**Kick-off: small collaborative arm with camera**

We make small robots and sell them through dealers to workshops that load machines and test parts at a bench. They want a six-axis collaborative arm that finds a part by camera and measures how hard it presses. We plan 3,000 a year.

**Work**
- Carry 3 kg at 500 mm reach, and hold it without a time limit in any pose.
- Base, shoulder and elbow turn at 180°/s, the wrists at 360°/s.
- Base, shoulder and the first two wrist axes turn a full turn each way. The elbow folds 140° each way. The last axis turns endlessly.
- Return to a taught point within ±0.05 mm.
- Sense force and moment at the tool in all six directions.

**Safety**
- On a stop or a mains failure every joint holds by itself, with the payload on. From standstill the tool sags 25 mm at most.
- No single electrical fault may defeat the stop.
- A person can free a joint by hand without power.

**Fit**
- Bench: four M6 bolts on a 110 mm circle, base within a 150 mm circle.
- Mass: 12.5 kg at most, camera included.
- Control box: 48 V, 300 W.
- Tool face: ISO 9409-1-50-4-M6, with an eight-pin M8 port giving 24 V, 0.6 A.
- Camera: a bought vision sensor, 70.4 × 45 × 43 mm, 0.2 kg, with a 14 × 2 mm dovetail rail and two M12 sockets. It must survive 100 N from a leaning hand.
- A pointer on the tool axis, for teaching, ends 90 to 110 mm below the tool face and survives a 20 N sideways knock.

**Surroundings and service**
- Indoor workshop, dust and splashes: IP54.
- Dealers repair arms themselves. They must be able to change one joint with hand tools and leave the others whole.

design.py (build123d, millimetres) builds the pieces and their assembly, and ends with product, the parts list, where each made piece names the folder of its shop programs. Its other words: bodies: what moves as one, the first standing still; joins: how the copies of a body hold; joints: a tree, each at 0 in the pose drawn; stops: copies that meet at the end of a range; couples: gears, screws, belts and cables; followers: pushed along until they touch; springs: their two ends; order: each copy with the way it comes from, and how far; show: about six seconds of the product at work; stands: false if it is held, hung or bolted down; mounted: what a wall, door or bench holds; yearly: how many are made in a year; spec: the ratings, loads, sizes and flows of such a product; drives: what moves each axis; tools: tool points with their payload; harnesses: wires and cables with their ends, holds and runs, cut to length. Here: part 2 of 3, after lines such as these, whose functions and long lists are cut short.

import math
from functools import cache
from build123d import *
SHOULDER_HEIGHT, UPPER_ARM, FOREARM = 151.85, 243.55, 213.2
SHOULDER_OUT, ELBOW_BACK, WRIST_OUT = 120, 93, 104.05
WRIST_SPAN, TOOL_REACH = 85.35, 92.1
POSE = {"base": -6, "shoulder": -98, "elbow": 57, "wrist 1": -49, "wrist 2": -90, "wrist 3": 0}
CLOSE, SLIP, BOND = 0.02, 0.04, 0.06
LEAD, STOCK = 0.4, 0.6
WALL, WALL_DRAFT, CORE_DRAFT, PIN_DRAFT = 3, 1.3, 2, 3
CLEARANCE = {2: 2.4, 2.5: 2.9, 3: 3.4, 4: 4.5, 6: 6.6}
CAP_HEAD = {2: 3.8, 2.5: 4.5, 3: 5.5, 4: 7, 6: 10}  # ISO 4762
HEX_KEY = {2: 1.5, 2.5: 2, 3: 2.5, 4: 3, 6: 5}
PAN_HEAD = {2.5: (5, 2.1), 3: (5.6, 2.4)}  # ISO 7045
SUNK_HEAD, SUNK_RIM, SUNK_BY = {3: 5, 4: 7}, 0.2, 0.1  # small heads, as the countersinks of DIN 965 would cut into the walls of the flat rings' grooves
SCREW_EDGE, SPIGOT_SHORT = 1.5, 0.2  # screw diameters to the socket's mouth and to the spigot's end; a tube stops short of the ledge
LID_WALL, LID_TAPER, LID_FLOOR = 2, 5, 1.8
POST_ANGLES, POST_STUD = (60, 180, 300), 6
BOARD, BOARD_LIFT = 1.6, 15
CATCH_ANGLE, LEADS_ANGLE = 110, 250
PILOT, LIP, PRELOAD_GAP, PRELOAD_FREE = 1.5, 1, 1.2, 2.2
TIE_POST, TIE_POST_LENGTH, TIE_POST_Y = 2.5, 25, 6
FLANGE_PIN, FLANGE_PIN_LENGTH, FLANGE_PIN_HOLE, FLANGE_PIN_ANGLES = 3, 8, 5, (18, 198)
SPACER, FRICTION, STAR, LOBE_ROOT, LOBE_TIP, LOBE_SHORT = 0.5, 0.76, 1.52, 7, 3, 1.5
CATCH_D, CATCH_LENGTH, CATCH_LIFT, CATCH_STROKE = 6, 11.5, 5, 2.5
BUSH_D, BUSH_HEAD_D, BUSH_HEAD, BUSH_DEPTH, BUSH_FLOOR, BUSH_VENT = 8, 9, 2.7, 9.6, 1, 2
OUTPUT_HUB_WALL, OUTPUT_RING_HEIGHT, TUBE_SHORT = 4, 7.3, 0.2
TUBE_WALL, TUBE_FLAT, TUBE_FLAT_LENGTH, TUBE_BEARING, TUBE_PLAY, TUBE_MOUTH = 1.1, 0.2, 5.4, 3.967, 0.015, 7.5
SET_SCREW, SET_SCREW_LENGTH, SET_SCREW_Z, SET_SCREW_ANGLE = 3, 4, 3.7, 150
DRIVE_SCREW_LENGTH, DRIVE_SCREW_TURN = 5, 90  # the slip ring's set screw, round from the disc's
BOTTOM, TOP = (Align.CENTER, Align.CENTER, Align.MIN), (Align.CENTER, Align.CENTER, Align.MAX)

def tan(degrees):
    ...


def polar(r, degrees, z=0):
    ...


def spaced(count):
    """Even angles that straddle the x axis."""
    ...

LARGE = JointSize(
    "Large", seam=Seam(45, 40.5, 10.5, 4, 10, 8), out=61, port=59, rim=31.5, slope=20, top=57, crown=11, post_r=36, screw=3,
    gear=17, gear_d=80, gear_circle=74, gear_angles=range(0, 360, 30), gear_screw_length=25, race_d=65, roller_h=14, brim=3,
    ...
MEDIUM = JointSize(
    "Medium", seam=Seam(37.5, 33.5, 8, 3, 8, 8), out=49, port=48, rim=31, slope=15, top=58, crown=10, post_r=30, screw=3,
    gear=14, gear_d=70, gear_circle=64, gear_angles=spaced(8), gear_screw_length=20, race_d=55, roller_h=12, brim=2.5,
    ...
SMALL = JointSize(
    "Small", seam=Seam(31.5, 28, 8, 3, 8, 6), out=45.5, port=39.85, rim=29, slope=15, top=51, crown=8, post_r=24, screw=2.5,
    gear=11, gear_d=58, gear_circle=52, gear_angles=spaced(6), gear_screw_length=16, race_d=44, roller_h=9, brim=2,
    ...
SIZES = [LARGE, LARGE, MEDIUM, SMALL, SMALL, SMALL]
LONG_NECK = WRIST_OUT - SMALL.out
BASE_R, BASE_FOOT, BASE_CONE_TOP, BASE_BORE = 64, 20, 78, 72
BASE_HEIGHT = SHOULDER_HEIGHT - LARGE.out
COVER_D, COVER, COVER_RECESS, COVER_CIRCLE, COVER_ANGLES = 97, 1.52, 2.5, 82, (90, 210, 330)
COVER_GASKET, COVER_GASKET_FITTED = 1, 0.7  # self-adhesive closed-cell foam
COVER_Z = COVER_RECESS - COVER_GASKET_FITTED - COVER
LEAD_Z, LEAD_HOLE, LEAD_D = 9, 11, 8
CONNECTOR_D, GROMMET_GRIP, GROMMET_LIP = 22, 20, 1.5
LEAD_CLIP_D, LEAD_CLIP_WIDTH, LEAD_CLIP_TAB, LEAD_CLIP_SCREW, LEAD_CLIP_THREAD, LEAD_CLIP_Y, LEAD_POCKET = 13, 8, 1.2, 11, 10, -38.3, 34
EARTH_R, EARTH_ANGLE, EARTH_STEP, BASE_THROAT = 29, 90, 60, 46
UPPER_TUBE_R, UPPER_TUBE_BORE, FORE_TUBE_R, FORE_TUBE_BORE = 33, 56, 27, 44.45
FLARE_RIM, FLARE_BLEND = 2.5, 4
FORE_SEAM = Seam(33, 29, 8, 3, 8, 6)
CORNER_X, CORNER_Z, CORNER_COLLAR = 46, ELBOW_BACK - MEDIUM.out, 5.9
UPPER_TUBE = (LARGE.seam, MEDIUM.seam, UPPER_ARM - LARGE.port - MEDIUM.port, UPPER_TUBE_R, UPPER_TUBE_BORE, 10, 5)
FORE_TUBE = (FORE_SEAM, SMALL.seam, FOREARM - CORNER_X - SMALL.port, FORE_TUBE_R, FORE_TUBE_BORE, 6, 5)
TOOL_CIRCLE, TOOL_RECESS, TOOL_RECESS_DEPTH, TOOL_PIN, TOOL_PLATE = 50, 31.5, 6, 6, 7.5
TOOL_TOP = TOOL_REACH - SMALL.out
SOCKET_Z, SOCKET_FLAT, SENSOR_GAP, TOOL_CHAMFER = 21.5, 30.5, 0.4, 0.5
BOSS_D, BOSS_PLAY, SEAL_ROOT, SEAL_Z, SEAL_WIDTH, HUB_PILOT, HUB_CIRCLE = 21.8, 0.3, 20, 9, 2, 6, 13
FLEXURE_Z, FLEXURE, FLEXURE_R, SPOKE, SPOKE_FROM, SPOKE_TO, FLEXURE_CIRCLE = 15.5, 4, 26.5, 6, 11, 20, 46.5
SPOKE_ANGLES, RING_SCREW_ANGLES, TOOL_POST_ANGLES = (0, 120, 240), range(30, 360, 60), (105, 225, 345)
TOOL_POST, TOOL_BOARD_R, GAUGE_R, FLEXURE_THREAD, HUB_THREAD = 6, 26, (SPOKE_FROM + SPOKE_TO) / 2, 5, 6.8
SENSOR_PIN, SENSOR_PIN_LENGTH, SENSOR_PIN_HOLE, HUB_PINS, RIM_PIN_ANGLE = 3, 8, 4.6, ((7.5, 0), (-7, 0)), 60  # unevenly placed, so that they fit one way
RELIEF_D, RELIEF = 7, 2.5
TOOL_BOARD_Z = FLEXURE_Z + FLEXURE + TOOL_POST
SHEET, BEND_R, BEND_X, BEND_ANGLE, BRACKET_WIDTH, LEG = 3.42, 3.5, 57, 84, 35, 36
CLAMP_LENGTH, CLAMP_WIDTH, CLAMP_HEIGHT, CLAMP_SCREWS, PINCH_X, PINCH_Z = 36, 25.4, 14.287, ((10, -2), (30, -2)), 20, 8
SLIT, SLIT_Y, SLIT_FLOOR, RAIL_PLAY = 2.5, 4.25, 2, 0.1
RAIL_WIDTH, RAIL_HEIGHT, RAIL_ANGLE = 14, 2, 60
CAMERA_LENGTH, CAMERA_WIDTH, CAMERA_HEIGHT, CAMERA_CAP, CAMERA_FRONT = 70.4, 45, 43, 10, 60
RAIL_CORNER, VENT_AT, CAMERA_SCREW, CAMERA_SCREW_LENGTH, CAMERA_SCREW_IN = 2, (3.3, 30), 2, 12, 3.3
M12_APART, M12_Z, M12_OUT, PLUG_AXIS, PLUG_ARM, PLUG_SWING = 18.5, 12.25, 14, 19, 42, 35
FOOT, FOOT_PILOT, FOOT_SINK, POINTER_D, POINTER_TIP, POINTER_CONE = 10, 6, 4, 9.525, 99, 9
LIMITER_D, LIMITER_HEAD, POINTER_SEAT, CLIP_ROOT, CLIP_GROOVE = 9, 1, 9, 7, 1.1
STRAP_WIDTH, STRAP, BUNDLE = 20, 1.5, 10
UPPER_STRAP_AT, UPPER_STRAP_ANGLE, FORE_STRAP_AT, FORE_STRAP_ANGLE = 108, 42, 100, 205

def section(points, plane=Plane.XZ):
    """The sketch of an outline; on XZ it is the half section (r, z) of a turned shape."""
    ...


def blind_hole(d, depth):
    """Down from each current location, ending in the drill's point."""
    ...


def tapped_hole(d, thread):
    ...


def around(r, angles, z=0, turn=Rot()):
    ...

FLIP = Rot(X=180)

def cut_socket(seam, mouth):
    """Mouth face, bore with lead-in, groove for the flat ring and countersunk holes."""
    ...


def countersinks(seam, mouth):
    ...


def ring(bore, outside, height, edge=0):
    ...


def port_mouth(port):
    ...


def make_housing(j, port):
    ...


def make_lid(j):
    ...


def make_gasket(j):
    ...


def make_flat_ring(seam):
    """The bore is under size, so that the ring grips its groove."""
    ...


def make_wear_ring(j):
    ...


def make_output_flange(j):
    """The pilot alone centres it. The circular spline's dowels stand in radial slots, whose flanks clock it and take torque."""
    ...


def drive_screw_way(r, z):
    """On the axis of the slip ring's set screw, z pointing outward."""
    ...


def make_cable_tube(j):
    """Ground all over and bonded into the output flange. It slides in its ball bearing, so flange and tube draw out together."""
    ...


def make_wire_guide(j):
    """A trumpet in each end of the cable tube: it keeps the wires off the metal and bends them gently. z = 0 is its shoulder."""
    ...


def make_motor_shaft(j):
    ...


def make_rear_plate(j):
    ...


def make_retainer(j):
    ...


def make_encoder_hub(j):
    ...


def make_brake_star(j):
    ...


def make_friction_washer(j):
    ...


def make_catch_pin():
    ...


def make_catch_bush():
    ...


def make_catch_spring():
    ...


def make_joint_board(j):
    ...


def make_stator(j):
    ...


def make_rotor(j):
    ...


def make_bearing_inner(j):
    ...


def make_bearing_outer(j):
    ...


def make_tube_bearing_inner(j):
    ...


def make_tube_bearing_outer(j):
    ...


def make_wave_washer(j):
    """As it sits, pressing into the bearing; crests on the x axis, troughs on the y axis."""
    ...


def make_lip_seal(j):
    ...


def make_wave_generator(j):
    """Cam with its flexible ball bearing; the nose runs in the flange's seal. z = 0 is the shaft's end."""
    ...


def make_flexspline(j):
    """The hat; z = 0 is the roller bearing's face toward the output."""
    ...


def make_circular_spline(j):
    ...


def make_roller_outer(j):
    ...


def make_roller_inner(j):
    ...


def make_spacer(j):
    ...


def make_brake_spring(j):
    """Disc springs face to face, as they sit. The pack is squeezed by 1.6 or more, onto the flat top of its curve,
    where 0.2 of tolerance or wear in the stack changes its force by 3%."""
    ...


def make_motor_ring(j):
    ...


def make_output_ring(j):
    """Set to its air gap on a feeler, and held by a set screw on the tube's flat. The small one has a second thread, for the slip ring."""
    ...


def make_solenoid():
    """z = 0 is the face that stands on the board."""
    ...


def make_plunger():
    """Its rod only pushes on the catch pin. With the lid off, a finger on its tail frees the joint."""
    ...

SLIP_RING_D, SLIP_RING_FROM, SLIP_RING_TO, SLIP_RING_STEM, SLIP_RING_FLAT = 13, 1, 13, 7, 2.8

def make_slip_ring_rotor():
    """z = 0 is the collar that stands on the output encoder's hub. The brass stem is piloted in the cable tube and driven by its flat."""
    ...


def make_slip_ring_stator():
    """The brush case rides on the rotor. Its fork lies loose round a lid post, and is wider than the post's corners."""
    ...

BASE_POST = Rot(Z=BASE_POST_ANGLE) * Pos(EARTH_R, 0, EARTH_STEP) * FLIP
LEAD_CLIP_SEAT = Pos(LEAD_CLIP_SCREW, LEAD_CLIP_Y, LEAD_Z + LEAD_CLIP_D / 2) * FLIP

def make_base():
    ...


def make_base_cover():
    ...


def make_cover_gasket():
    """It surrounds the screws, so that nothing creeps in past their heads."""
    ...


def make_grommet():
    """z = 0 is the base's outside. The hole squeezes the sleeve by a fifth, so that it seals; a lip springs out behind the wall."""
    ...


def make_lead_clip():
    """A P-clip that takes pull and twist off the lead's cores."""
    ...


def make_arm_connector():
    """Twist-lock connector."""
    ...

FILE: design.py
def arm_tube_profile(first, second, length, r, bore, first_flare, second_flare):
    """z = 0 and z = length are the shoulders that meet the two sockets."""
    low, high = SPIGOT_SHORT - first.depth, length + second.depth - SPIGOT_SHORT
    return [(bore / 2, low, 0.5), (first.spigot, low, LEAD), (first.spigot, 0), (first.r, 0), (first.r, FLARE_RIM, -1), (r, FLARE_RIM + first_flare, -FLARE_BLEND),
            (r, length - FLARE_RIM - second_flare, -FLARE_BLEND), (second.r, length - FLARE_RIM, -1), (second.r, length), (second.spigot, length),
            (second.spigot, high, LEAD), (bore / 2, high, 0.5)]


@cache
def make_arm_tube(first, second, length, r, bore, *flares):
    with BuildPart() as tube:
        revolve(section(arm_tube_profile(first, second, length, r, bore, *flares)), Axis.Z)
        for seam, mouth in ((first, Pos()), (second, Pos(Z=length) * FLIP)):
            with Locations([mouth * at for at in seam.screws(seam.socket)]):
                Cylinder(seam.screw / 2, seam.socket - bore / 2 + 1, align=TOP, mode=Mode.SUBTRACT)
    return tube.part


def make_upper_arm_tube():
    return make_arm_tube(*UPPER_TUBE)


def make_forearm_tube():
    return make_arm_tube(*FORE_TUBE)


CORNER_MOUTHS = Pos(Z=-CORNER_Z) * FLIP, port_mouth(CORNER_X)


@cache
def corner_bend(wall):
    """A quarter turn that narrows from the elbow joint to the forearm."""
    across, down = CORNER_X - CORNER_COLLAR, CORNER_Z - CORNER_COLLAR
    with BuildPart() as bend:
        for step in range(9):
            cos, sin, _ = polar(1, 90 * step / 8)
            with BuildSketch(Plane((across * (1 - cos), 0, down * (sin - 1)), x_dir=(cos, 0, -sin), z_dir=(sin, 0, cos))):
                Circle(MEDIUM.r + (FORE_SEAM.r - MEDIUM.r) * sin**2 - wall)
        loft()
    return bend.part


@cache
def corner_skin():
    with BuildPart() as skin:
        add(corner_bend(0))
        for seam, mouth in zip((MEDIUM.seam, FORE_SEAM), CORNER_MOUTHS):
            collar = [(0, -CORNER_COLLAR), (seam.groove + STOCK, -CORNER_COLLAR), (seam.groove + STOCK, 0.4), (seam.r - 7, 0.8), (0, 0.8)]
            revolve(section(collar, Plane(mouth * Rot(X=90))), Axis(mouth))
    return skin.part


@cache
def corner_core(seam, mouth, reach):
    """One of two straight cores, whose tip follows the bend."""
    ledge = STOCK - seam.depth
    with BuildPart() as core:
        deep = [(0, -reach), (seam.throat - (reach + ledge) * tan(WALL_DRAFT), -reach), (seam.throat, ledge), (0, ledge)]
        revolve(section(deep, Plane(mouth * Rot(X=90))), Axis(mouth))
        add(corner_bend(WALL + 0.5), mode=Mode.INTERSECT)
        bore = [(0, ledge - 0.1), (seam.throat + 0.1, ledge - 0.1), (seam.socket - 0.3, 2), (0, 2)]
        revolve(section(bore, Plane(mouth * Rot(X=90))), Axis(mouth))
    return core.part


def corner_cores():
    return corner_core(MEDIUM.seam, CORNER_MOUTHS[0], CORNER_Z + FORE_SEAM.r), corner_core(FORE_SEAM, CORNER_MOUTHS[1], CORNER_X)


@cache
def make_elbow_corner():
    with BuildPart() as corner:
        add(corner_skin())
        for core in corner_cores():
            add(core, mode=Mode.SUBTRACT)
        for seam, mouth in zip((MEDIUM.seam, FORE_SEAM), CORNER_MOUTHS):
            cut_socket(seam, mouth)
    return corner.part


# Tool flange with its force sensor

def sensor_body_profile():
    seam, top, low, way = SMALL.seam, TOOL_TOP, TOOL_PLATE + SENSOR_GAP, BOSS_D / 2 + BOSS_PLAY
    return [(way, low, 0.5), (seam.r, low, 0.3), (seam.r, top - seam.band), (seam.groove, top - seam.band), (seam.groove, top), (seam.socket, top, 0.3),
            (seam.socket, top - seam.depth), (FLEXURE_R, top - seam.depth, 0.3), (FLEXURE_R, FLEXURE_Z), (SPOKE_TO, FLEXURE_Z),
            (SPOKE_TO - 0.5, FLEXURE_Z - 0.5), (way, FLEXURE_Z - 0.5, 0.3)]  # inside


M8_SEAT = Pos(-SOCKET_FLAT, 0, SOCKET_Z) * Rot(Y=-90)
TOOL_HOLE_ANGLES = [*spaced(4), 180]  # four threads and the pin hole
RIM_PIN = polar(FLEXURE_CIRCLE / 2, RIM_PIN_ANGLE)[:2]


@cache
def make_sensor_body():
    with BuildPart() as body:
        revolve(section(sensor_body_profile()), Axis.Z)
        countersinks(SMALL.seam, Pos(Z=TOOL_TOP))
        with Locations(around(FLEXURE_CIRCLE / 2, RING_SCREW_ANGLES, FLEXURE_Z)):
            tapped_hole(3, FLEXURE_THREAD)  # blind, as they lie outside the O-ring
        with Locations(around(FLEXURE_CIRCLE / 2, TOOL_POST_ANGLES, FLEXURE_Z)):  # room for the ends of the posts' studs
            blind_hole(CLEARANCE[3], RELIEF)
        with Locations((*RIM_PIN, FLEXURE_Z)):
            blind_hole(SENSOR_PIN, SENSOR_PIN_HOLE)
        with Locations(around(TOOL_CIRCLE / 2, TOOL_HOLE_ANGLES, TOOL_PLATE + SENSOR_GAP)):  # a long tool screw or pin must not bridge the sensor
            Cylinder(RELIEF_D / 2, RELIEF, align=BOTTOM, mode=Mode.SUBTRACT)
        with Locations(M8_SEAT):
            Cylinder(4, 6, align=TOP, mode=Mode.SUBTRACT)
            Cylinder(5.5, 2, align=BOTTOM, mode=Mode.SUBTRACT)
    return body.part


def tool_plate_profile(grooved=True):
    boss, root, pilot = BOSS_D / 2, SEAL_ROOT / 2, (HUB_PILOT - SLIP) / 2
    groove = [(boss, SEAL_Z), (root, SEAL_Z), (root, SEAL_Z + SEAL_WIDTH), (boss, SEAL_Z + SEAL_WIDTH)] if grooved else []
    return [(TOOL_RECESS / 2, 0, 0.5), (SMALL.r, 0, 1), (SMALL.r, TOOL_PLATE, 0.3), (boss, TOOL_PLATE), *groove, (boss, FLEXURE_Z, 0.5),
            (pilot, FLEXURE_Z), (pilot, FLEXURE_Z + 2, LEAD), (0, FLEXURE_Z + 2), (0, TOOL_RECESS_DEPTH), (TOOL_RECESS / 2, TOOL_RECESS_DEPTH)]


@cache
def make_tool_plate():
    with BuildPart() as plate:
        revolve(section(tool_plate_profile()), Axis.Z)
        with Locations(around(TOOL_CIRCLE / 2, TOOL_HOLE_ANGLES, 0, FLIP)):
            CounterSinkHole(TOOL_PIN / 2, TOOL_PIN / 2 + TOOL_CHAMFER, counter_sink_angle=90)
        with Locations(around(HUB_CIRCLE / 2, spaced(4), FLEXURE_Z)):
            tapped_hole(3, HUB_THREAD)
        with Locations([(*pin, FLEXURE_Z) for pin in HUB_PINS]):
            blind_hole(SENSOR_PIN, SENSOR_PIN_HOLE)
    return plate.part


def flexure_windows():
    with BuildSketch() as windows:
        Circle(SPOKE_TO)
        Circle(SPOKE_FROM, mode=Mode.SUBTRACT)
        with Locations(around(GAUGE_R, SPOKE_ANGLES)):
            Rectangle(SPOKE_TO, SPOKE, mode=Mode.SUBTRACT)
        fillet(windows.vertices(), 2.6)
    return windows.sketch


def flexure_profile():
    rim = FLEXURE_R - SLIP / 2
    return [(HUB_PILOT / 2, 0, 0.3), (rim, 0, 0.5), (rim, FLEXURE, 0.3), (HUB_PILOT / 2, FLEXURE)]


@cache
def make_flexure():
    """Hub and ring, joined by three gauged spokes."""
    with BuildPart() as flexure:
        revolve(section(flexure_profile()), Axis.Z)
        extrude(flexure_windows(), FLEXURE, mode=Mode.SUBTRACT)
        with Locations(around(HUB_CIRCLE / 2, spaced(4)) + around(FLEXURE_CIRCLE / 2, RING_SCREW_ANGLES)):
            Hole(CLEARANCE[3] / 2)
        with Locations(around(FLEXURE_CIRCLE / 2, TOOL_POST_ANGLES)):
            Hole(1.5)
        with Locations(*HUB_PINS, RIM_PIN):
            Hole((SENSOR_PIN + CLOSE) / 2)
    return flexure.part


@cache
def make_tool_board():
    with BuildPart() as board:
        with BuildSketch():
            Circle(TOOL_BOARD_R)
            with Locations((-TOOL_BOARD_R, 0)):
                SlotOverall(28, 11, mode=Mode.SUBTRACT)
            with Locations(around(GAUGE_R, SPOKE_ANGLES)):
                Circle(2.5, mode=Mode.SUBTRACT)
            with Locations(around(FLEXURE_CIRCLE / 2, TOOL_POST_ANGLES)):
                Circle(1.6, mode=Mode.SUBTRACT)
        extrude(amount=BOARD)
    return board.part


@cache
def make_gauge():
    """Spans its spoke: the bending bridge has two grids at each root, the shear bridge four at 45 degrees in the middle."""
    with BuildPart() as gauge:
        Box(SPOKE_TO - SPOKE_FROM - 0.4, SPOKE - 1, 0.4, align=BOTTOM)
    return gauge.part


@cache
def make_sensor_seal():
    with BuildPart() as seal:
        Torus(SEAL_ROOT / 2 + 0.75, 0.75)
    return seal.part


@cache
def make_tool_socket():
    """M8, eight pins, IEC 61076-2-104."""
    with BuildPart() as socket:
        revolve(section([(0, -4), (4, -4), (4, 0), (5, 0), (5, 2, 0.3), (4, 2), (4, 6, LEAD), (2.8, 6), (2.8, 2), (0, 2)]), Axis.Z)
        with Locations(around(1.8, spaced(7), 2) + [Pos(Z=2)]):
            Cylinder(0.3, 3, align=BOTTOM)
    return socket.part


# Bracket, clamp, camera and pointer

BEND_CENTRE = Pos(BEND_X, 0, -SHEET - BEND_R)
ON_CLAMP = BEND_CENTRE * Rot(Y=BEND_ANGLE) * Pos(Z=BEND_R + SHEET)  # x runs down the bracket's leg, z out of its face
ON_CAMERA = ON_CLAMP * Pos(Z=CLAMP_HEIGHT)
CAMERA_SCREWS = [Pos(CAMERA_SCREW, side * (CAMERA_WIDTH / 2 - CAMERA_SCREW_IN), CAMERA_HEIGHT - CAMERA_SCREW_IN) * Rot(Y=-90) for side in (1, -1)]
ON_PLUGS = [ON_CAMERA * Pos(5 - M12_OUT, y, M12_Z) * Rot(Y=-90) * Rot(Z=180 + PLUG_SWING) for y in (M12_APART / 2, -M12_APART / 2)]


def bracket_plan(reach):
    """The flat of the bracket as far as x = reach."""
    with BuildSketch() as plan:
        Circle(SMALL.r)
        Rectangle(reach, BRACKET_WIDTH, align=(Align.MIN, Align.CENTER))
        fillet(plan.vertices().filter_by_position(Axis.X, 0, SMALL.r), 8)
        Circle(TOOL_RECESS / 2 + 0.15, mode=Mode.SUBTRACT)
        with Locations(around(TOOL_CIRCLE / 2, spaced(4))):
            Circle(CLEARANCE[6] / 2, mode=Mode.SUBTRACT)
        with Locations((-TOOL_CIRCLE / 2, 0)):
            Circle(TOOL_PIN / 2 + 0.1, mode=Mode.SUBTRACT)
    return plan.sketch


@cache
def make_camera_bracket():
    with BuildPart() as bracket:
        extrude(bracket_plan(BEND_X), -SHEET)
        revolve(bracket.faces().sort_by(Axis.X)[-1], Axis(BEND_CENTRE.position, (0, 1, 0)), BEND_ANGLE)
        with BuildSketch(Plane(ON_CLAMP)) as leg:
            Rectangle(LEG, BRACKET_WIDTH, align=(Align.MIN, Align.CENTER))
            fillet(leg.vertices().group_by(Axis.X)[-1], 2)
            with Locations(*CLAMP_SCREWS):
                Circle(CLEARANCE[4] / 2, mode=Mode.SUBTRACT)
        extrude(amount=-SHEET)
    return bracket.part


def dovetail(top, width=RAIL_WIDTH):
    """The camera's rail, in section, hanging from z = top."""
    wide, narrow = width / 2, width / 2 - RAIL_HEIGHT / tan(RAIL_ANGLE)
    return [(-wide, top - RAIL_HEIGHT), (wide, top - RAIL_HEIGHT), (narrow, top), (-narrow, top)]


@cache
def make_dovetail_clamp():
    half = CLAMP_WIDTH / 2
    with BuildPart() as clamp:
        Box(CLAMP_LENGTH, CLAMP_WIDTH, CLAMP_HEIGHT, align=(Align.MIN, Align.CENTER, Align.MIN))
        extrude(section(dovetail(CLAMP_HEIGHT, RAIL_WIDTH + RAIL_PLAY), Plane.YZ), CLAMP_LENGTH, dir=(1, 0, 0), mode=Mode.SUBTRACT)
        with Locations((0, SLIT_Y, SLIT_FLOOR)):
            Box(CLAMP_LENGTH, SLIT, CLAMP_HEIGHT, align=(Align.MIN, Align.CENTER, Align.MIN), mode=Mode.SUBTRACT)
        with Locations([Pos(x, y, 0) * FLIP for x, y in CLAMP_SCREWS]):
            tapped_hole(4, 8)
        with Locations(Pos(PINCH_X, half, PINCH_Z) * Rot(X=-90)):
            Hole(2)
            Cylinder(CLEARANCE[4] / 2, half - SLIT_Y, align=TOP, mode=Mode.SUBTRACT)
    return clamp.part


def camera_section(x):
    with BuildSketch(Plane.YZ.offset(x)) as outline:
        with Locations((0, CAMERA_HEIGHT / 2)):
            RectangleRounded(CAMERA_WIDTH, CAMERA_HEIGHT, 3)
    return outline.sketch


def camera_window():
    with BuildSketch(Plane.YZ.offset(CAMERA_LENGTH)) as window:
        with Locations((0, CAMERA_HEIGHT / 2)):
            Ellipse(27, 19.5)
            Rectangle(41, 40, mode=Mode.INTERSECT)
    return window.sketch


@cache
def make_camera():
    """x runs from the rear face along the line of sight; z = 0 is the rail's side."""
    with BuildPart() as camera:
        extrude(section(dovetail(0), Plane.YZ.offset(CAMERA_CAP)), CAMERA_FRONT - CAMERA_CAP, dir=(1, 0, 0))
        with BuildSketch() as rail:  # its corners are cut back, and lead it into the clamp
            with Locations((CAMERA_CAP, 0)):
                Rectangle(CAMERA_FRONT - CAMERA_CAP, RAIL_WIDTH, align=(Align.MIN, Align.CENTER))
            chamfer(rail.vertices(), RAIL_CORNER)
        extrude(amount=-RAIL_HEIGHT, mode=Mode.INTERSECT)
        extrude(camera_section(CAMERA_CAP), CAMERA_LENGTH - CAMERA_CAP)
        with BuildSketch(Plane.YZ.offset(CAMERA_FRONT)):  # seam of the front frame
            with Locations((0, CAMERA_HEIGHT / 2)):
                Rectangle(50, 50)
                RectangleRounded(CAMERA_WIDTH - 0.6, CAMERA_HEIGHT - 0.6, 2.7, mode=Mode.SUBTRACT)
        extrude(amount=0.3, mode=Mode.SUBTRACT)
        with Locations(CAMERA_SCREWS):
            Cylinder(CAMERA_SCREW / 2, CAMERA_SCREW_LENGTH + 1, align=TOP, mode=Mode.SUBTRACT)
        with Locations([(35, side * CAMERA_WIDTH / 2, 7.5 + 4 * k) for side in (1, -1) for k in range(8)]):  # cooling ribs
            Box(46, 3, 2, mode=Mode.SUBTRACT)
        extrude(camera_window(), -1.5, mode=Mode.SUBTRACT)
        with Locations(Pos(CAMERA_LENGTH, 0, CAMERA_HEIGHT / 2) * Rot(Y=90)):  # lens and aiming laser
            Cylinder(6, 6, align=TOP, mode=Mode.SUBTRACT)
            with Locations((-12.5, 0)):
                Cylinder(1.3, 4, align=TOP, mode=Mode.SUBTRACT)
    return camera.part


@cache
def make_camera_window():
    with BuildPart() as pane:
        extrude(camera_window(), -1.5)
    return pane.part


@cache
def make_camera_back():
    """The rear cover with its lamps and two M12 x 1 sockets."""
    with BuildPart() as back:
        extrude(camera_section(0), CAMERA_CAP)
        with Locations([Pos(0, y, M12_Z) * Rot(Y=-90) for y in (M12_APART / 2, -M12_APART / 2)]):
            Cylinder(8.5, 3.5, align=BOTTOM)
            with Locations((0, 0, 2.5)):  # slots for the ring's key
                Box(18, 1.5, 1, align=BOTTOM, mode=Mode.SUBTRACT)
            Cylinder(7, M12_OUT - 5, align=BOTTOM)
            with Locations((0, 7, 3.5), (0, -7, 3.5)):  # spanner flats
                Box(8, 1, M12_OUT, align=BOTTOM, mode=Mode.SUBTRACT)
            Cylinder(6, M12_OUT, align=BOTTOM)
        with BuildSketch(Plane.YZ):  # the vent's four leaves
            with Locations(VENT_AT):
                with PolarLocations(1.1, 4, 45):
                    SlotOverall(1.6, 1.1)
        extrude(amount=1, mode=Mode.SUBTRACT)
        with Locations([(0, 2 + 3.8 * k, 36) for k in range(4)]):
            Box(1.6, 1.8, 2.6, mode=Mode.SUBTRACT)
        with BuildSketch(Plane.YZ):  # the sunk panel round the lamps
            with Locations((0, 32)):
                Rectangle(CAMERA_WIDTH - 2, 20)
            with Locations([(side * CAMERA_WIDTH / 2, CAMERA_HEIGHT) for side in (1, -1)]):
                RectangleRounded(13, 13, 4, mode=Mode.SUBTRACT)
        extrude(amount=0.3, mode=Mode.SUBTRACT)
        with Locations(CAMERA_SCREWS):
            Cylinder(CAP_HEAD[CAMERA_SCREW] / 2 + 0.3, CAMERA_SCREW, align=BOTTOM, mode=Mode.SUBTRACT)
            Hole(CLEARANCE[CAMERA_SCREW] / 2)
    return back.part


@cache
def make_camera_plug():
    """Angled M12 plug; z = 0 is the mouth of its nut, and the cable leaves along x."""
    with BuildPart() as plug:
        revolve(section([(6, 0), (7.2, 0, 0.5), (7.2, 9, 0.5), (5, 9), (5, 11), (7.2, 11, -1), (7.2, PLUG_AXIS + 7.5, -2), (0, PLUG_AXIS + 7.5), (0, 6), (6, 6)]), Axis.Z)
        arm = [(0, 0), (0, 6.3), (30, 6.3), (33, 5), (PLUG_ARM, 4.3), (PLUG_ARM, 0)]
        revolve(section(arm, Plane.XZ.shift_origin((0, 0, PLUG_AXIS))), Axis((0, 0, PLUG_AXIS), (1, 0, 0)))
    return plug.part


def foot_profile():
    """z = 0 is the face that bears on the bracket."""
    pilot = TOOL_RECESS / 2 - 0.05
    return [(POINTER_SEAT / 2, -FOOT, 0.3), (SMALL.r, -FOOT, 0.5), (SMALL.r, 0, 0.5), (pilot, 0), (pilot, FOOT_PILOT, 0.5), (POINTER_SEAT / 2, FOOT_PILOT)]


@cache
def make_pointer_foot():
    with BuildPart() as foot:
        revolve(section(foot_profile()), Axis.Z)
        with Locations(around(TOOL_CIRCLE / 2, spaced(4), -FOOT, FLIP)):
            CounterBoreHole(LIMITER_D / 2, CAP_HEAD[6] / 2 + 0.25, FOOT_SINK + LIMITER_HEAD)
        with Locations((-TOOL_CIRCLE / 2, 0)):
            blind_hole(TOOL_PIN + 0.2, 4)
    return foot.part


@cache
def make_limiter():
    """A headed, knurled sleeve that takes the screw's load off the plastic foot."""
    head, knurl, length = CAP_HEAD[6] / 2 + 0.2, LIMITER_D / 2 + 0.04, FOOT - FOOT_SINK
    with BuildPart() as limiter:
        revolve(section([(3.2, 0), (head, 0), (head, LIMITER_HEAD), (knurl, LIMITER_HEAD), (knurl, length, 0.2), (3.2, length)]), Axis.Z)
    return limiter.part


POINTER_LENGTH, STEM, CLIP_Z = round(POINTER_TIP - SHEET - FOOT), FOOT + SHEET + TOOL_RECESS_DEPTH, FOOT + FOOT_PILOT


def pointer_profile():
    """z = 0 is the foot's underside. The stem is pressed through the foot and butts on the tool plate; a clip keeps it in."""
    rod, stem = POINTER_D / 2, POINTER_SEAT / 2 + 0.045
    return [(0, -POINTER_LENGTH), (1, -POINTER_LENGTH), (rod, POINTER_CONE - POINTER_LENGTH), (rod, -1), (stem, 0), (stem, STEM, 0.5), (0, STEM)]


@cache
def make_pointer():
    with BuildPart() as pointer:
        revolve(section(pointer_profile()), Axis.Z)
        with Locations((0, 0, CLIP_Z)):
            add(ring(CLIP_ROOT, POINTER_D + 1, CLIP_GROOVE), mode=Mode.SUBTRACT)
    return pointer.part


@cache
def make_strap(r):
    """Drawn round a tube of radius r and the two cables, which lie on the x axis."""
    apart = r + BUNDLE / 2
    touch = math.degrees(math.acos((r - BUNDLE / 2) / apart))
    with BuildPart() as strap:
        for grow, mode in ((STRAP, Mode.ADD), (0, Mode.SUBTRACT)):
            (x, y, _), (u, v, _) = polar(r + grow, touch), polar(BUNDLE / 2 + grow, touch)
            with BuildSketch():
                with BuildLine():
                    ThreePointArc((x, y), (-r - grow, 0), (x, -y))
                    Line((x, -y), (apart + u, -v))
                    ThreePointArc((apart + u, -v), (r + BUNDLE + grow, 0), (apart + u, v))
                    Line((apart + u, v), (x, y))
                make_face()
            extrude(amount=STRAP_WIDTH / 2, both=True, mode=mode)
    return strap.part


# Screws, nuts, posts and pins

@cache
def make_cap_screw(d, length):
    with BuildPart() as screw:
        revolve(section([(0, -length), (d / 2, -length, 0.12 * d), (d / 2, 0), (CAP_HEAD[d] / 2, 0), (CAP_HEAD[d] / 2, d, 0.1 * d), (0, d)]), Axis.Z)
        with BuildSketch(Plane.XY.offset(d)):
            RegularPolygon(HEX_KEY[d] / 2, 6, major_radius=False)
        extrude(amount=-0.55 * d, mode=Mode.SUBTRACT)
    return screw.part


@cache
def make_sunk_screw(d, length):
    head = SUNK_HEAD[d] / 2
    with BuildPart() as screw:
        revolve(section([(0, -length), (d / 2, -length, 0.1 * d), (d / 2, d / 2 - head - SUNK_RIM), (head, -SUNK_RIM), (head, 0), (0, 0)]), Axis.Z)
        with BuildSketch():
            RegularPolygon(0.45 * d, 6)  # hexalobular socket
        extrude(amount=-0.35 * d, mode=Mode.SUBTRACT)
    return screw.part


@cache
def make_pan_screw(d, length):
    across, high = PAN_HEAD[d]
    with BuildPart() as screw:
        revolve(section([(0, -length), (d / 2, -length, 0.12 * d), (d / 2, 0), (across / 2, 0), (across / 2, high, -0.6 * high), (0, high)]), Axis.Z)
        with BuildSketch(Plane.XY.offset(high)):
            Rectangle(d, d / 4)
            Rectangle(d / 4, d)
        extrude(amount=-0.6 * high, mode=Mode.SUBTRACT)
    return screw.part


@cache
def make_set_screw(length):
    """ISO 4026."""
    with BuildPart() as screw:
        revolve(section([(0, -length), (SET_SCREW / 2, -length, 0.36), (SET_SCREW / 2, 0), (0, 0)]), Axis.Z)
        with BuildSketch():
            RegularPolygon(0.75, 6, major_radius=False)
        extrude(amount=-1.6, mode=Mode.SUBTRACT)
    return screw.part


@cache
def make_pointer_clip():
    """DIN 6799, size 7."""
    with BuildPart() as clip:
        add(ring(CLIP_ROOT, 14, 0.9))
        Box(8, 5.8, 2, align=(Align.MIN, Align.CENTER, Align.CENTER), mode=Mode.SUBTRACT)
    return clip.part


@cache
def make_button_screw():
    """ISO 7380 M4 x 10."""
    with BuildPart() as screw:
        revolve(section([(0, -10), (2, -10, 0.5), (2, 0), (3.8, 0), (3.8, 0.3), (2.4, 2.2, -2), (0, 2.2)]), Axis.Z)
        with BuildSketch(Plane.XY.offset(2.2)):
            RegularPolygon(1.25, 6, major_radius=False)
        extrude(amount=-1.4, mode=Mode.SUBTRACT)
    return screw.part


def post_flats(d):
    return d + 2


@cache
def make_post(d, length):
    """Hexagonal spacer with a stud below and a thread in its top."""
    with BuildPart() as post:
        with BuildSketch():
            RegularPolygon(post_flats(d) / 2, 6, major_radius=False, rotation=30)
        extrude(amount=length)
        Cylinder(d / 2, POST_STUD, align=TOP)
        with Locations((0, 0, length)):
            Cylinder(d / 2, min(7, length - 1), align=TOP, mode=Mode.SUBTRACT)
    return post.part


@cache
def make_thin_nut():
    """ISO 4035 M6."""
    with BuildPart() as nut:
        with BuildSketch():
            RegularPolygon(5, 6, major_radius=False, rotation=30)
            Circle(3, mode=Mode.SUBTRACT)
        extrude(amount=3.2)
    return nut.part


@cache
def make_dowel(d, length):
    """ISO 2338."""
    with BuildPart() as dowel:
        Cylinder(d / 2, length, align=BOTTOM)
        chamfer(dowel.edges().filter_by(GeomType.CIRCLE), 0.1 * d)
    return dowel.part


# Where everything sits

def chain():
    """The frames of the six housings, the elbow corner and the tool face."""
    base = Pos(Z=SHOULDER_HEIGHT) * Rot(Z=90 + POSE["base"])
    shoulder = base * port_mouth(SHOULDER_OUT) * Rot(Z=-90 - POSE["shoulder"])
    elbow = shoulder * Pos(UPPER_ARM, 0, 0) * Rot(Z=180)
    corner = elbow * Pos(Z=-ELBOW_BACK) * Rot(Z=180 - POSE["elbow"]) * FLIP
    wrist_1 = corner * Pos(FOREARM, 0, 0) * Rot(Z=180)
    wrist_2 = wrist_1 * Rot(Z=90 + POSE["wrist 1"]) * port_mouth(WRIST_OUT).inverse()
    wrist_3 = wrist_2 * Rot(Z=POSE["wrist 2"]) * port_mouth(WRIST_SPAN).inverse()
    tool = wrist_3 * Pos(Z=-TOOL_REACH) * Rot(Z=180 + POSE["wrist 3"])
    return [base, shoulder, elbow, wrist_1, wrist_2, wrist_3], corner, tool


HOUSINGS, CORNER, TOOL = chain()
PORTS = [at * port_mouth(LONG_NECK if k == 4 else j.port) for k, (j, at) in enumerate(zip(SIZES, HOUSINGS))]
OUTPUT_MOUTHS = [Pos(Z=BASE_HEIGHT), PORTS[0], CORNER * CORNER_MOUTHS[0], PORTS[4], PORTS[5], TOOL * Pos(Z=TOOL_TOP)]
OUTPUTS = [mouth * Pos(Z=j.out) for j, mouth in zip(SIZES, OUTPUT_MOUTHS)]
SEAMS = [(LARGE.seam, OUTPUT_MOUTHS[0]), (LARGE.seam, PORTS[0]), (LARGE.seam, PORTS[1]), (MEDIUM.seam, PORTS[2]), (MEDIUM.seam, OUTPUT_MOUTHS[2]),
         (FORE_SEAM, CORNER * CORNER_MOUTHS[1]), (SMALL.seam, PORTS[3]), (SMALL.seam, PORTS[4]), (SMALL.seam, PORTS[5]), (SMALL.seam, OUTPUT_MOUTHS[5])]
UPPER_STRAP = HOUSINGS[1] * Pos(UPPER_STRAP_AT, 0, 0) * Plane.YZ.location * Rot(Z=UPPER_STRAP_ANGLE)
FORE_STRAP = CORNER * Pos(FORE_STRAP_AT, 0, 0) * Plane.YZ.location * Rot(Z=FORE_STRAP_ANGLE)
SLIP_RING = HOUSINGS[5] * Pos(Z=SMALL.output_ring_z + OUTPUT_RING_HEIGHT)
DRIVE_SCREW = SLIP_RING * Rot(Z=SET_SCREW_ANGLE) * drive_screw_way(SLIP_RING_FLAT + DRIVE_SCREW_LENGTH, SET_SCREW_Z - OUTPUT_RING_HEIGHT)
POINTER_CLIP = TOOL * Pos(Z=FOOT_PILOT - SHEET)
EARTH_STUD = Pos(polar(EARTH_R, EARTH_ANGLE, EARTH_STEP))
GROMMET = Pos(0, -BASE_R, LEAD_Z) * Rot(X=90)
CONNECTOR = Pos(-16, -150, CONNECTOR_D / 2) * Rot(Z=-20) * Rot(X=90)
LEAD_CLIP = Pos(0, LEAD_CLIP_Y, LEAD_Z)
ON_POSTS = [at * Pos(Z=j.board_z) for j, at in zip(SIZES, HOUSINGS)]
CLOCKED_TO_OUTPUT = ("output flange", "circular spline", "roller inner ring", "flange screw", "flange seal", "Flange dowel")
TURNS_WITH_OUTPUT = (*CLOCKED_TO_OUTPUT, "cable tube", "tube bearing inner ring", "output ring", "Set screw")
TURNS_WITH_MOTOR = ("motor shaft", "rotor", "bearing inner ring", "wave generator", "retainer", "spacer", "friction washer", "brake spring",
                    "encoder hub", "tube bearing outer ring", "motor ring")
SAME_IN_ALL = ("Catch bush", "Catch pin", "Catch spring", "Solenoid", "Plunger", "Solenoid nut", "Set screw", "Tie post", "Flange dowel")


@cache
def seats(j):
    """The places of a joint's pieces in its own frame."""
    def level(*heights):
        return [Pos(Z=z) for z in heights]

    def catch(z, turn=Rot()):
        return around(j.catch_r, [CATCH_ANGLE], z, turn)

    star, hub = j.brake_z + SPACER + FRICTION, Pos(Z=j.output_ring_z) * Rot(Z=SET_SCREW_ANGLE)
    return {
        "lid": level(0), "gasket": [j.rim_plane.location], "wear ring": level(j.end),
        "stator": level(j.stack_z), "rotor": level(j.stack_z - 1), "motor shaft": level(j.shaft_z),
        "shaft seal": level(j.seal_z), "wave washer": level(j.front_bearing - PRELOAD_GAP),
        "bearing inner ring": level(j.front_bearing, j.deck - PILOT), "bearing outer ring": level(j.front_bearing, j.deck - PILOT),
        "rear plate": level(j.deck), "plate screw": around(j.post_r, j.plate_angles, j.plate_top),
        "retainer": level(j.plate_top - PILOT), "encoder hub": level(j.shaft_top), "spacer": level(j.brake_z, j.brake_top - SPACER),
        "friction washer": level(star - FRICTION, star + STAR), "brake star": [Pos(Z=star) * Rot(Z=CATCH_ANGLE + 180 / j.lobes)],
        "brake spring": level(j.brake_top), "motor ring": level(j.motor_ring_z),
        "tube bearing inner ring": level(j.motor_ring_z), "tube bearing outer ring": level(j.motor_ring_z),
        "wave generator": level(j.shaft_z), "flexspline": level(j.roller_z), "circular spline": level(-j.out),
        "roller outer ring": level(j.roller_z), "roller inner ring": level(j.roller_z), "gear screw": around(j.gear_circle / 2, j.gear_angles, j.roller_z, FLIP),
        "output flange": level(-j.out), "flange screw": around(j.spline_circle / 2, j.flange_angles, -j.out - j.flange_web, FLIP),
        "Flange dowel": around(j.spline_circle / 2, FLANGE_PIN_ANGLES, FLANGE_PIN_HOLE - FLANGE_PIN_LENGTH - j.out),
        "flange seal": [Pos(Z=j.flange_pilot - j.out) * FLIP], "cable tube": [Pos(Z=j.tube_z) * Rot(Z=SET_SCREW_ANGLE)], "output ring": [hub],
        "Set screw": [hub * Pos(j.tube_d / 2 - TUBE_FLAT + SET_SCREW_LENGTH, 0, SET_SCREW_Z) * Rot(Y=90)],
        "board post": around(j.post_r, POST_ANGLES, j.plate_top), "lid post": around(j.post_r, POST_ANGLES, j.board_top),
        "lid screw": around(j.post_r, POST_ANGLES, j.lid_seat + LID_FLOOR), "Tie post": [Pos(j.tie_post_x, TIE_POST_Y, j.plate_top) * Rot(Z=90)],
        "Catch bush": catch(j.plate_top), "Catch pin": catch(j.plate_top + CATCH_LIFT - CATCH_LENGTH), "Catch spring": catch(j.plate_top - BUSH_DEPTH),
        "Solenoid": catch(j.board_top), "Plunger": catch(j.board_top), "Solenoid nut": catch(j.board_z, FLIP),
    }


def places(role, size=None):
    """Where the copies of one piece sit, in all joints of that size."""
    frames = OUTPUTS if role in CLOCKED_TO_OUTPUT else HOUSINGS
    return [frame * seat for j, frame in zip(SIZES, frames) if size in (j, None) for seat in seats(j)[role]]


def wire_guides(k):
    """Under the flange and on the output encoder's hub. Wrist 3 has none: its leads turn with the tube."""
    j = SIZES[k]
    return [HOUSINGS[k] * Pos(Z=-j.out - j.flange_web) * FLIP, HOUSINGS[k] * Pos(Z=j.output_ring_z + OUTPUT_RING_HEIGHT)]


def mouths(size):
    return [mouth for seam, mouth in SEAMS if seam is size]


def seam_screws(d):
    return [mouth * at for seam, mouth in SEAMS if seam.screw == d for at in seam.screws(seam.groove - SUNK_BY)]


if __name__ == "__main__":
    assembly = Compound(children=[
        Pos() * make_base(),  # Base-1

        Pos(Z=COVER_Z) * make_base_cover(),  # Base cover-1
        Pos(Z=COVER_RECESS - COVER_GASKET) * make_cover_gasket(),  # Cover gasket-1
        *[at * make_sunk_screw(3, 8) for at in around(COVER_CIRCLE / 2, COVER_ANGLES, COVER_Z + SUNK_BY, FLIP)],  # Cover screw
        GROMMET * make_grommet(),  # Grommet-1
        LEAD_CLIP * make_lead_clip(),  # Lead clip-1
        LEAD_CLIP_SEAT * Pos(Z=LEAD_CLIP_TAB) * make_cap_screw(4, 10),  # Lead clip screw-1
        CONNECTOR * make_arm_connector(),  # Arm connector-1
        EARTH_STUD * Pos(Z=-0.8) * FLIP * make_cap_screw(3, 6),  # Earth screw-1
        *[at * make_housing(LARGE, LARGE.port) for at in HOUSINGS[:2]],  # Large housing
        HOUSINGS[2] * make_housing(MEDIUM, MEDIUM.port),  # Medium housing-1
        *[at * make_housing(SMALL, SMALL.port) for at in (HOUSINGS[3], HOUSINGS[5])],  # Small housing
        HOUSINGS[4] * make_housing(SMALL, LONG_NECK),  # Long neck housing-1
        PORTS[1] * make_upper_arm_tube(),  # Upper arm tube-1
        CORNER * make_elbow_corner(),  # Elbow corner-1
        CORNER * CORNER_MOUTHS[1] * make_forearm_tube(),  # Forearm tube-1
        *[at * make_flat_ring(LARGE.seam) for at in mouths(LARGE.seam)],  # Large flat ring
        *[at * make_flat_ring(MEDIUM.seam) for at in mouths(MEDIUM.seam)],  # Medium flat ring
        *[at * make_flat_ring(FORE_SEAM) for at in mouths(FORE_SEAM)],  # Forearm flat ring
        *[at * make_flat_ring(SMALL.seam) for at in mouths(SMALL.seam)],  # Small flat ring
        *[at * make_sunk_screw(4, 10) for at in seam_screws(4)],  # Seam screw M4
        *[at * make_sunk_screw(3, 8) for at in seam_screws(3)],  # Seam screw M3
        *[at * make_lid(LARGE) for at in places("lid", LARGE)],  # Large lid
        *[at * make_gasket(LARGE) for at in places("gasket", LARGE)],  # Large gasket
        *[at * make_pan_screw(LARGE.screw, 6) for at in places("lid screw", LARGE)],  # Large lid screw
        *[at * make_wear_ring(LARGE) for at in places("wear ring", LARGE)],  # Large wear ring
        *[at * make_stator(LARGE) for at in places("stator", LARGE)],  # Large stator
        *[at * make_rotor(LARGE) for at in places("rotor", LARGE)],  # Large rotor
        *[at * make_motor_shaft(LARGE) for at in places("motor shaft", LARGE)],  # Large motor shaft
        *[at * make_lip_seal(LARGE) for at in places("shaft seal", LARGE)],  # Large shaft seal
        *[at * make_wave_washer(LARGE) for at in places("wave washer", LARGE)],  # Large wave washer
        *[at * make_bearing_inner(LARGE) for at in places("bearing inner ring", LARGE)],  # Large bearing inner ring
        *[at * make_bearing_outer(LARGE) for at in places("bearing outer ring", LARGE)],  # Large bearing outer ring
        *[at * make_rear_plate(LARGE) for at in places("rear plate", LARGE)],  # Large rear plate
        *[at * make_cap_screw(LARGE.screw, LARGE.plate_screw_length) for at in places("plate screw", LARGE)],  # Large plate screw
        *[at * make_retainer(LARGE) for at in places("retainer", LARGE)],  # Large retainer
        *[at * make_spacer(LARGE) for at in places("spacer", LARGE)],  # Large spacer
        *[at * make_friction_washer(LARGE) for at in places("friction washer", LARGE)],  # Large friction washer
        *[at * make_brake_star(LARGE) for at in places("brake star", LARGE)],  # Large brake star
        *[at * make_brake_spring(LARGE) for at in places("brake spring", LARGE)],  # Large brake spring
        *[at * make_encoder_hub(LARGE) for at in places("encoder hub", LARGE)],  # Large encoder hub
        *[at * make_tube_bearing_inner(LARGE) for at in places("tube bearing inner ring", LARGE)],  # Large tube bearing inner ring
        *[at * make_tube_bearing_outer(LARGE) for at in places("tube bearing outer ring", LARGE)],  # Large tube bearing outer ring
        *[at * make_motor_ring(LARGE) for at in places("motor ring", LARGE)],  # Large motor ring
        *[at * make_wave_generator(LARGE) for at in places("wave generator", LARGE)],  # Large wave generator
        *[at * make_flexspline(LARGE) for at in places("flexspline", LARGE)],  # Large flexspline
        *[at * make_circular_spline(LARGE) for at in places("circular spline", LARGE)],  # Large circular spline
        *[at * make_roller_outer(LARGE) for at in places("roller outer ring", LARGE)],  # Large roller outer ring
        *[at * make_roller_inner(LARGE) for at in places("roller inner ring", LARGE)],  # Large roller inner ring
        *[at * make_cap_screw(LARGE.screw, LARGE.gear_screw_length) for at in places("gear screw", LARGE)],  # Large gear screw
        *[at * make_output_flange(LARGE) for at in places("output flange", LARGE)],  # Large output flange
        *[at * make_cap_screw(LARGE.screw, LARGE.flange_screw_length) for at in places("flange screw", LARGE)],  # Large flange screw
        *[at * make_lip_seal(LARGE) for at in places("flange seal", LARGE)],  # Large flange seal
        *[at * make_cable_tube(LARGE) for at in places("cable tube", LARGE)],  # Large cable tube
        *[at * make_output_ring(LARGE) for at in places("output ring", LARGE)],  # Large output ring
        *[at * make_joint_board(LARGE) for at in ON_POSTS[:2]],  # Large board
        *[at * make_post(LARGE.screw, BOARD_LIFT) for at in places("board post", LARGE)],  # Large board post
        *[at * make_post(LARGE.screw, LARGE.lid_post) for at in places("lid post", LARGE)],  # Large lid post
        *[at * make_lid(MEDIUM) for at in places("lid", MEDIUM)],  # Medium lid
        *[at * make_gasket(MEDIUM) for at in places("gasket", MEDIUM)],  # Medium gasket
        *[at * make_pan_screw(MEDIUM.screw, 6) for at in places("lid screw", MEDIUM)],  # Medium lid screw
        *[at * make_wear_ring(MEDIUM) for at in places("wear ring", MEDIUM)],  # Medium wear ring
        *[at * make_stator(MEDIUM) for at in places("stator", MEDIUM)],  # Medium stator
        *[at * make_rotor(MEDIUM) for at in places("rotor", MEDIUM)],  # Medium rotor
        *[at * make_motor_shaft(MEDIUM) for at in places("motor shaft", MEDIUM)],  # Medium motor shaft
        *[at * make_lip_seal(MEDIUM) for at in places("shaft seal", MEDIUM)],  # Medium shaft seal
        *[at * make_wave_washer(MEDIUM) for at in places("wave washer", MEDIUM)],  # Medium wave washer
        *[at * make_bearing_inner(MEDIUM) for at in places("bearing inner ring", MEDIUM)],  # Medium bearing inner ring
        *[at * make_bearing_outer(MEDIUM) for at in places("bearing outer ring", MEDIUM)],  # Medium bearing outer ring
        *[at * make_rear_plate(MEDIUM) for at in places("rear plate", MEDIUM)],  # Medium rear plate
        *[at * make_cap_screw(MEDIUM.screw, MEDIUM.plate_screw_length) for at in places("plate screw", MEDIUM)],  # Medium plate screw
        *[at * make_retainer(MEDIUM) for at in places("retainer", MEDIUM)],  # Medium retainer
        *[at * make_spacer(MEDIUM) for at in places("spacer", MEDIUM)],  # Medium spacer
        *[at * make_friction_washer(MEDIUM) for at in places("friction washer", MEDIUM)],  # Medium friction washer
        *[at * make_brake_star(MEDIUM) for at in places("brake star", MEDIUM)],  # Medium brake star
        *[at * make_brake_spring(MEDIUM) for at in places("brake spring", MEDIUM)],  # Medium brake spring
        *[at * make_encoder_hub(MEDIUM) for at in places("encoder hub", MEDIUM)],  # Medium encoder hub
        *[at * make_tube_bearing_inner(MEDIUM) for at in places("tube bearing inner ring", MEDIUM)],  # Medium tube bearing inner ring
        *[at * make_tube_bearing_outer(MEDIUM) for at in places("tube bearing outer ring", MEDIUM)],  # Medium tube bearing outer ring
        *[at * make_motor_ring(MEDIUM) for at in places("motor ring", MEDIUM)],  # Medium motor ring
        *[at * make_wave_generator(MEDIUM) for at in places("wave generator", MEDIUM)],  # Medium wave generator
        *[at * make_flexspline(MEDIUM) for at in places("flexspline", MEDIUM)],  # Medium flexspline
        *[at * make_circular_spline(MEDIUM) for at in places("circular spline", MEDIUM)],  # Medium circular spline
        *[at * make_roller_outer(MEDIUM) for at in places("roller outer ring", MEDIUM)],  # Medium roller outer ring
        *[at * make_roller_inner(MEDIUM) for at in places("roller inner ring", MEDIUM)],  # Medium roller inner ring
        *[at * make_cap_screw(MEDIUM.screw, MEDIUM.gear_screw_length) for at in places("gear screw", MEDIUM)],  # Medium gear screw
        *[at * make_output_flange(MEDIUM) for at in places("output flange", MEDIUM)],  # Medium output flange
        *[at * make_cap_screw(MEDIUM.screw, MEDIUM.flange_screw_length) for at in places("flange screw", MEDIUM)],  # Medium flange screw
        *[at * make_lip_seal(MEDIUM) for at in places("flange seal", MEDIUM)],  # Medium flange seal
        *[at * make_cable_tube(MEDIUM) for at in places("cable tube", MEDIUM)],  # Medium cable tube
        *[at * make_output_ring(MEDIUM) for at in places("output ring", MEDIUM)],  # Medium output ring
        *[at * make_joint_board(MEDIUM) for at in ON_POSTS[2:3]],  # Medium board
        *[at * make_post(MEDIUM.screw, BOARD_LIFT) for at in places("board post", MEDIUM)],  # Medium board post
        *[at * make_post(MEDIUM.screw, MEDIUM.lid_post) for at in places("lid post", MEDIUM)],  # Medium lid post
        *[at * make_lid(SMALL) for at in places("lid", SMALL)],  # Small lid
        *[at * make_gasket(SMALL) for at in places("gasket", SMALL)],  # Small gasket
        *[at * make_pan_screw(SMALL.screw, 6) for at in places("lid screw", SMALL)],  # Small lid screw
        *[at * make_wear_ring(SMALL) for at in places("wear ring", SMALL)],  # Small wear ring
        *[at * make_stator(SMALL) for at in places("stator", SMALL)],  # Small stator
        *[at * make_rotor(SMALL) for at in places("rotor", SMALL)],  # Small rotor
        *[at * make_motor_shaft(SMALL) for at in places("motor shaft", SMALL)],  # Small motor shaft
        *[at * make_lip_seal(SMALL) for at in places("shaft seal", SMALL)],  # Small shaft seal
        *[at * make_wave_washer(SMALL) for at in places("wave washer", SMALL)],  # Small wave washer
        *[at * make_bearing_inner(SMALL) for at in places("bearing inner ring", SMALL)],  # Small bearing inner ring
        *[at * make_bearing_outer(SMALL) for at in places("bearing outer ring", SMALL)],  # Small bearing outer ring
        *[at * make_rear_plate(SMALL) for at in places("rear plate", SMALL)],  # Small rear plate
        *[at * make_cap_screw(SMALL.screw, SMALL.plate_screw_length) for at in places("plate screw", SMALL)],  # Small plate screw
        *[at * make_retainer(SMALL) for at in places("retainer", SMALL)],  # Small retainer
        *[at * make_spacer(SMALL) for at in places("spacer", SMALL)],  # Small spacer
        *[at * make_friction_washer(SMALL) for at in places("friction washer", SMALL)],  # Small friction washer
        *[at * make_brake_star(SMALL) for at in places("brake star", SMALL)],  # Small brake star
        *[at * make_brake_spring(SMALL) for at in places("brake spring", SMALL)],  # Small brake spring
        *[at * make_encoder_hub(SMALL) for at in places("encoder hub", SMALL)],  # Small encoder hub
        *[at * make_tube_bearing_inner(SMALL) for at in places("tube bearing inner ring", SMALL)],  # Small tube bearing inner ring
        *[at * make_tube_bearing_outer(SMALL) for at in places("tube bearing outer ring", SMALL)],  # Small tube bearing outer ring
        *[at * make_motor_ring(SMALL) for at in places("motor ring", SMALL)],  # Small motor ring
        *[at * make_wave_generator(SMALL) for at in places("wave generator", SMALL)],  # Small wave generator
        *[at * make_flexspline(SMALL) for at in places("flexspline", SMALL)],  # Small flexspline
        *[at * make_circular_spline(SMALL) for at in places("circular spline", SMALL)],  # Small circular spline
        *[at * make_roller_outer(SMALL) for at in places("roller outer ring", SMALL)],  # Small roller outer ring
        *[at * make_roller_inner(SMALL) for at in places("roller inner ring", SMALL)],  # Small roller inner ring
        *[at * make_cap_screw(SMALL.screw, SMALL.gear_screw_length) for at in places("gear screw", SMALL)],  # Small gear screw
        *[at * make_output_flange(SMALL) for at in places("output flange", SMALL)],  # Small output flange
        *[at * make_cap_screw(SMALL.screw, SMALL.flange_screw_length) for at in places("flange screw", SMALL)],  # Small flange screw
        *[at * make_lip_seal(SMALL) for at in places("flange seal", SMALL)],  # Small flange seal
        *[at * make_cable_tube(SMALL) for at in places("cable tube", SMALL)],  # Small cable tube
        *[at * make_output_ring(SMALL) for at in places("output ring", SMALL)],  # Small output ring
        *[at * make_joint_board(SMALL) for at in ON_POSTS[3:5]],  # Small board
        *[at * make_post(SMALL.screw, BOARD_LIFT) for at in places("board post", SMALL)],  # Small board post
        *[at * make_post(SMALL.screw, SMALL.lid_post) for at in places("lid post", SMALL)],  # Small lid post
        ON_POSTS[5] * make_joint_board(SMALL),  # Wrist 3 board-1
        *[at * make_post(TIE_POST, TIE_POST_LENGTH) for at in [*places("Tie post"), BASE_POST]],  # Tie post
        *[at * make_catch_bush() for at in places("Catch bush")],  # Catch bush
        *[at * make_catch_pin() for at in places("Catch pin")],  # Catch pin
        *[at * make_catch_spring() for at in places("Catch spring")],  # Catch spring
        *[at * make_solenoid() for at in places("Solenoid")],  # Solenoid
        *[at * make_plunger() for at in places("Plunger")],  # Plunger
        *[at * make_thin_nut() for at in places("Solenoid nut")],  # Solenoid nut
        *[at * make_set_screw(SET_SCREW_LENGTH) for at in places("Set screw")],  # Set screw
        *[at * make_dowel(FLANGE_PIN, FLANGE_PIN_LENGTH) for at in places("Flange dowel")],  # Flange dowel
        *[at * make_wire_guide(LARGE) for k in (0, 1, 2) for at in wire_guides(k)],  # Large wire guide
        *[at * make_wire_guide(SMALL) for k in (3, 4) for at in wire_guides(k)],  # Small wire guide
        SLIP_RING * Rot(Z=SET_SCREW_ANGLE) * make_slip_ring_rotor(),  # Slip ring rotor-1
        SLIP_RING * Rot(Z=POST_ANGLES[0]) * make_slip_ring_stator(),  # Slip ring stator-1
        DRIVE_SCREW * make_set_screw(DRIVE_SCREW_LENGTH),  # Slip ring screw-1
        TOOL * make_sensor_body(),  # Sensor body-1
        TOOL * make_tool_plate(),  # Tool plate-1
        TOOL * Pos(Z=SEAL_Z + SEAL_WIDTH / 2) * make_sensor_seal(),  # Sensor seal-1
        TOOL * Pos(Z=FLEXURE_Z) * make_flexure(),  # Flexure-1
        *[TOOL * at * make_gauge() for at in around(GAUGE_R, SPOKE_ANGLES, FLEXURE_Z + FLEXURE)],  # Strain gauge
        *[TOOL * at * make_cap_screw(3, 8) for at in around(FLEXURE_CIRCLE / 2, RING_SCREW_ANGLES, FLEXURE_Z + FLEXURE)],  # Flexure screw
        *[TOOL * Pos(*pin, FLEXURE_Z - SENSOR_PIN_LENGTH / 2) * make_dowel(SENSOR_PIN, SENSOR_PIN_LENGTH) for pin in (*HUB_PINS, RIM_PIN)],  # Sensor dowel
        *[TOOL * at * make_cap_screw(3, 10) for at in around(HUB_CIRCLE / 2, spaced(4), FLEXURE_Z + FLEXURE)],  # Hub screw
        *[TOOL * at * make_post(3, TOOL_POST) for at in around(FLEXURE_CIRCLE / 2, TOOL_POST_ANGLES, FLEXURE_Z + FLEXURE)],  # Tool board post
        TOOL * Pos(Z=TOOL_BOARD_Z) * make_tool_board(),  # Tool board-1
        *[TOOL * at * make_cap_screw(3, 5) for at in around(FLEXURE_CIRCLE / 2, TOOL_POST_ANGLES, TOOL_BOARD_Z + BOARD)],  # Tool board screw
        TOOL * M8_SEAT * make_tool_socket(),  # Tool socket-1
        TOOL * Pos(-TOOL_CIRCLE / 2, 0, -5) * make_dowel(TOOL_PIN, 10),  # Tool dowel-1
        TOOL * make_camera_bracket(),  # Camera bracket-1
        TOOL * Pos(Z=-SHEET) * make_pointer_foot(),  # Pointer foot-1
        TOOL * Pos(Z=-SHEET - FOOT) * make_pointer(),  # Pointer-1
        POINTER_CLIP * make_pointer_clip(),  # Pointer clip-1
        *[TOOL * at * make_limiter() for at in around(TOOL_CIRCLE / 2, spaced(4), FOOT_SINK - SHEET - FOOT)],  # Limiter
        *[TOOL * at * make_cap_screw(6, 16) for at in around(TOOL_CIRCLE / 2, spaced(4), FOOT_SINK - SHEET - FOOT, FLIP)],  # Tool screw
        TOOL * ON_CLAMP * make_dovetail_clamp(),  # Dovetail clamp-1
        *[TOOL * ON_CLAMP * Pos(x, y, -SHEET) * FLIP * make_button_screw() for x, y in CLAMP_SCREWS],  # Clamp screw
        TOOL * ON_CLAMP * Pos(PINCH_X, CLAMP_WIDTH / 2, PINCH_Z) * Rot(X=-90) * make_cap_screw(4, 20),  # Pinch screw-1
        TOOL * ON_CAMERA * make_camera(),  # Camera-1
        TOOL * ON_CAMERA * make_camera_back(),  # Camera back-1
        TOOL * ON_CAMERA * make_camera_window(),  # Camera window-1
        *[TOOL * ON_CAMERA * at * make_cap_screw(CAMERA_SCREW, CAMERA_SCREW_LENGTH) for at in CAMERA_SCREWS],  # Camera screw
        *[TOOL * at * make_camera_plug() for at in ON_PLUGS],  # Camera plug
        UPPER_STRAP * make_strap(UPPER_TUBE_R),  # Upper arm strap-1
        FORE_STRAP * make_strap(FORE_TUBE_R),  # Forearm strap-1
    ])


# Names of copies, bodies and joints

AXES = list(POSE)
LINKS = ["base", "link 1", "upper arm", "forearm", "link 4", "link 5", "tool"]
HOUSING_LINK = [LINKS[n] for n in (1, 2, 2, 3, 4, 5)]  # the first two joints ride on their own output
OUTPUT_LINK = [LINKS[n] for n in (0, 1, 3, 4, 5, 6)]
HOUSING = ["Large housing-1", "Large housing-2", "Medium housing-1", "Small housing-1", "Long neck housing-1", "Small housing-2"]
BOARDS = ["Large board-1", "Large board-2", "Medium board-1", "Small board-1", "Small board-2", "Wrist 3 board-1"]
SEAM_LINK = [LINKS[n] for n in (0, 1, 2, 2, 3, 3, 3, 4, 5, 6)]
JOINTS = range(6)


def numbered(name, count, first=1):
    return [f"{name}-{n}" for n in range(first, first + count)]


FLAT_RINGS = numbered("Large flat ring", 3) + numbered("Medium flat ring", 2) + numbered("Forearm flat ring", 1) + numbered("Small flat ring", 4)
WIRE_GUIDES = numbered("Large wire guide", 6) + numbered("Small wire guide", 4)


def copies(k, *roles):
    """The copies of these pieces in joint k."""
    j, names = SIZES[k], []
    for role in roles:
        count = len(seats(j)[role])
        names += numbered(role, count, k * count + 1) if role in SAME_IN_ALL else numbered(f"{j.name} {role}", count, SIZES[:k].count(j) * count + 1)
    return names


def one(k, role, n=0):
    return copies(k, role)[n]


def guides_of(k):
    return WIRE_GUIDES[2 * k:2 * k + 2]


def screws_of_seam(n):
    seam = SEAMS[n][0]
    return numbered(f"Seam screw M{seam.screw}", seam.count, 1 + sum(s.count for s, _ in SEAMS[:n] if s.screw == seam.screw))


def point(frame, x=0, y=0, z=0):
    return [round(v, 3) for v in (frame * Pos(x, y, z)).position]


def way(frame, x=0, y=0, z=0):
    return [round(v, 6) for v in (frame * Pos(x, y, z)).position - frame.position]


# Pieces

GREY, BLUE, RED, BRIGHT = "#8b8c8d paint", "#a9d3ee plastic", "#e03a34 plastic", "aluminium"
WROUGHT, DIE_CAST, SHEET_ALLOY = "aluminium 6061-T6", "aluminium A380", "aluminium 5052-H32"

# At full speed the windings give 39, 28 and 39 V back, which leaves room under 48 V. A drive is rated at the lesser of what its motor holds
# through the gear and what the gear bears as a mean. The elbow passes that only when stretched out near level with its full payload.
GEAR_EFFICIENCY = 0.7
RATINGS = {
    LARGE: dict(motor=(0.6, 1.8), stator=330, rotor=95, generator=60, hat=55, spline=125, outer=185, inner=170, series="standard", mean=39, peak=54, speed=180, amps=4),
    MEDIUM: dict(motor=(0.3, 1.0), stator=125, rotor=42, generator=36, hat=36, spline=75, outer=135, inner=110, series="high-torque", mean=14, peak=28, speed=180, amps=2.8),
    SMALL: dict(motor=(0.15, 0.5), stator=68, rotor=22, generator=20, hat=22, spline=55, outer=78, inner=56, series="standard", mean=8.9, peak=11, speed=360, amps=2),
}


def made(name, material, finish, **more):
    return {name: {"folder": name.lower().replace(" ", "_"), "material": material, "finish": finish, **more}}


def bought(name, sold_as, material, finish, grams, **more):
    return {name: {"bought": sold_as, "material": material, "finish": finish, "grams": grams, **more}}


def standard(name, sold_as, **more):
    return {name: {"bought": sold_as, **more}}
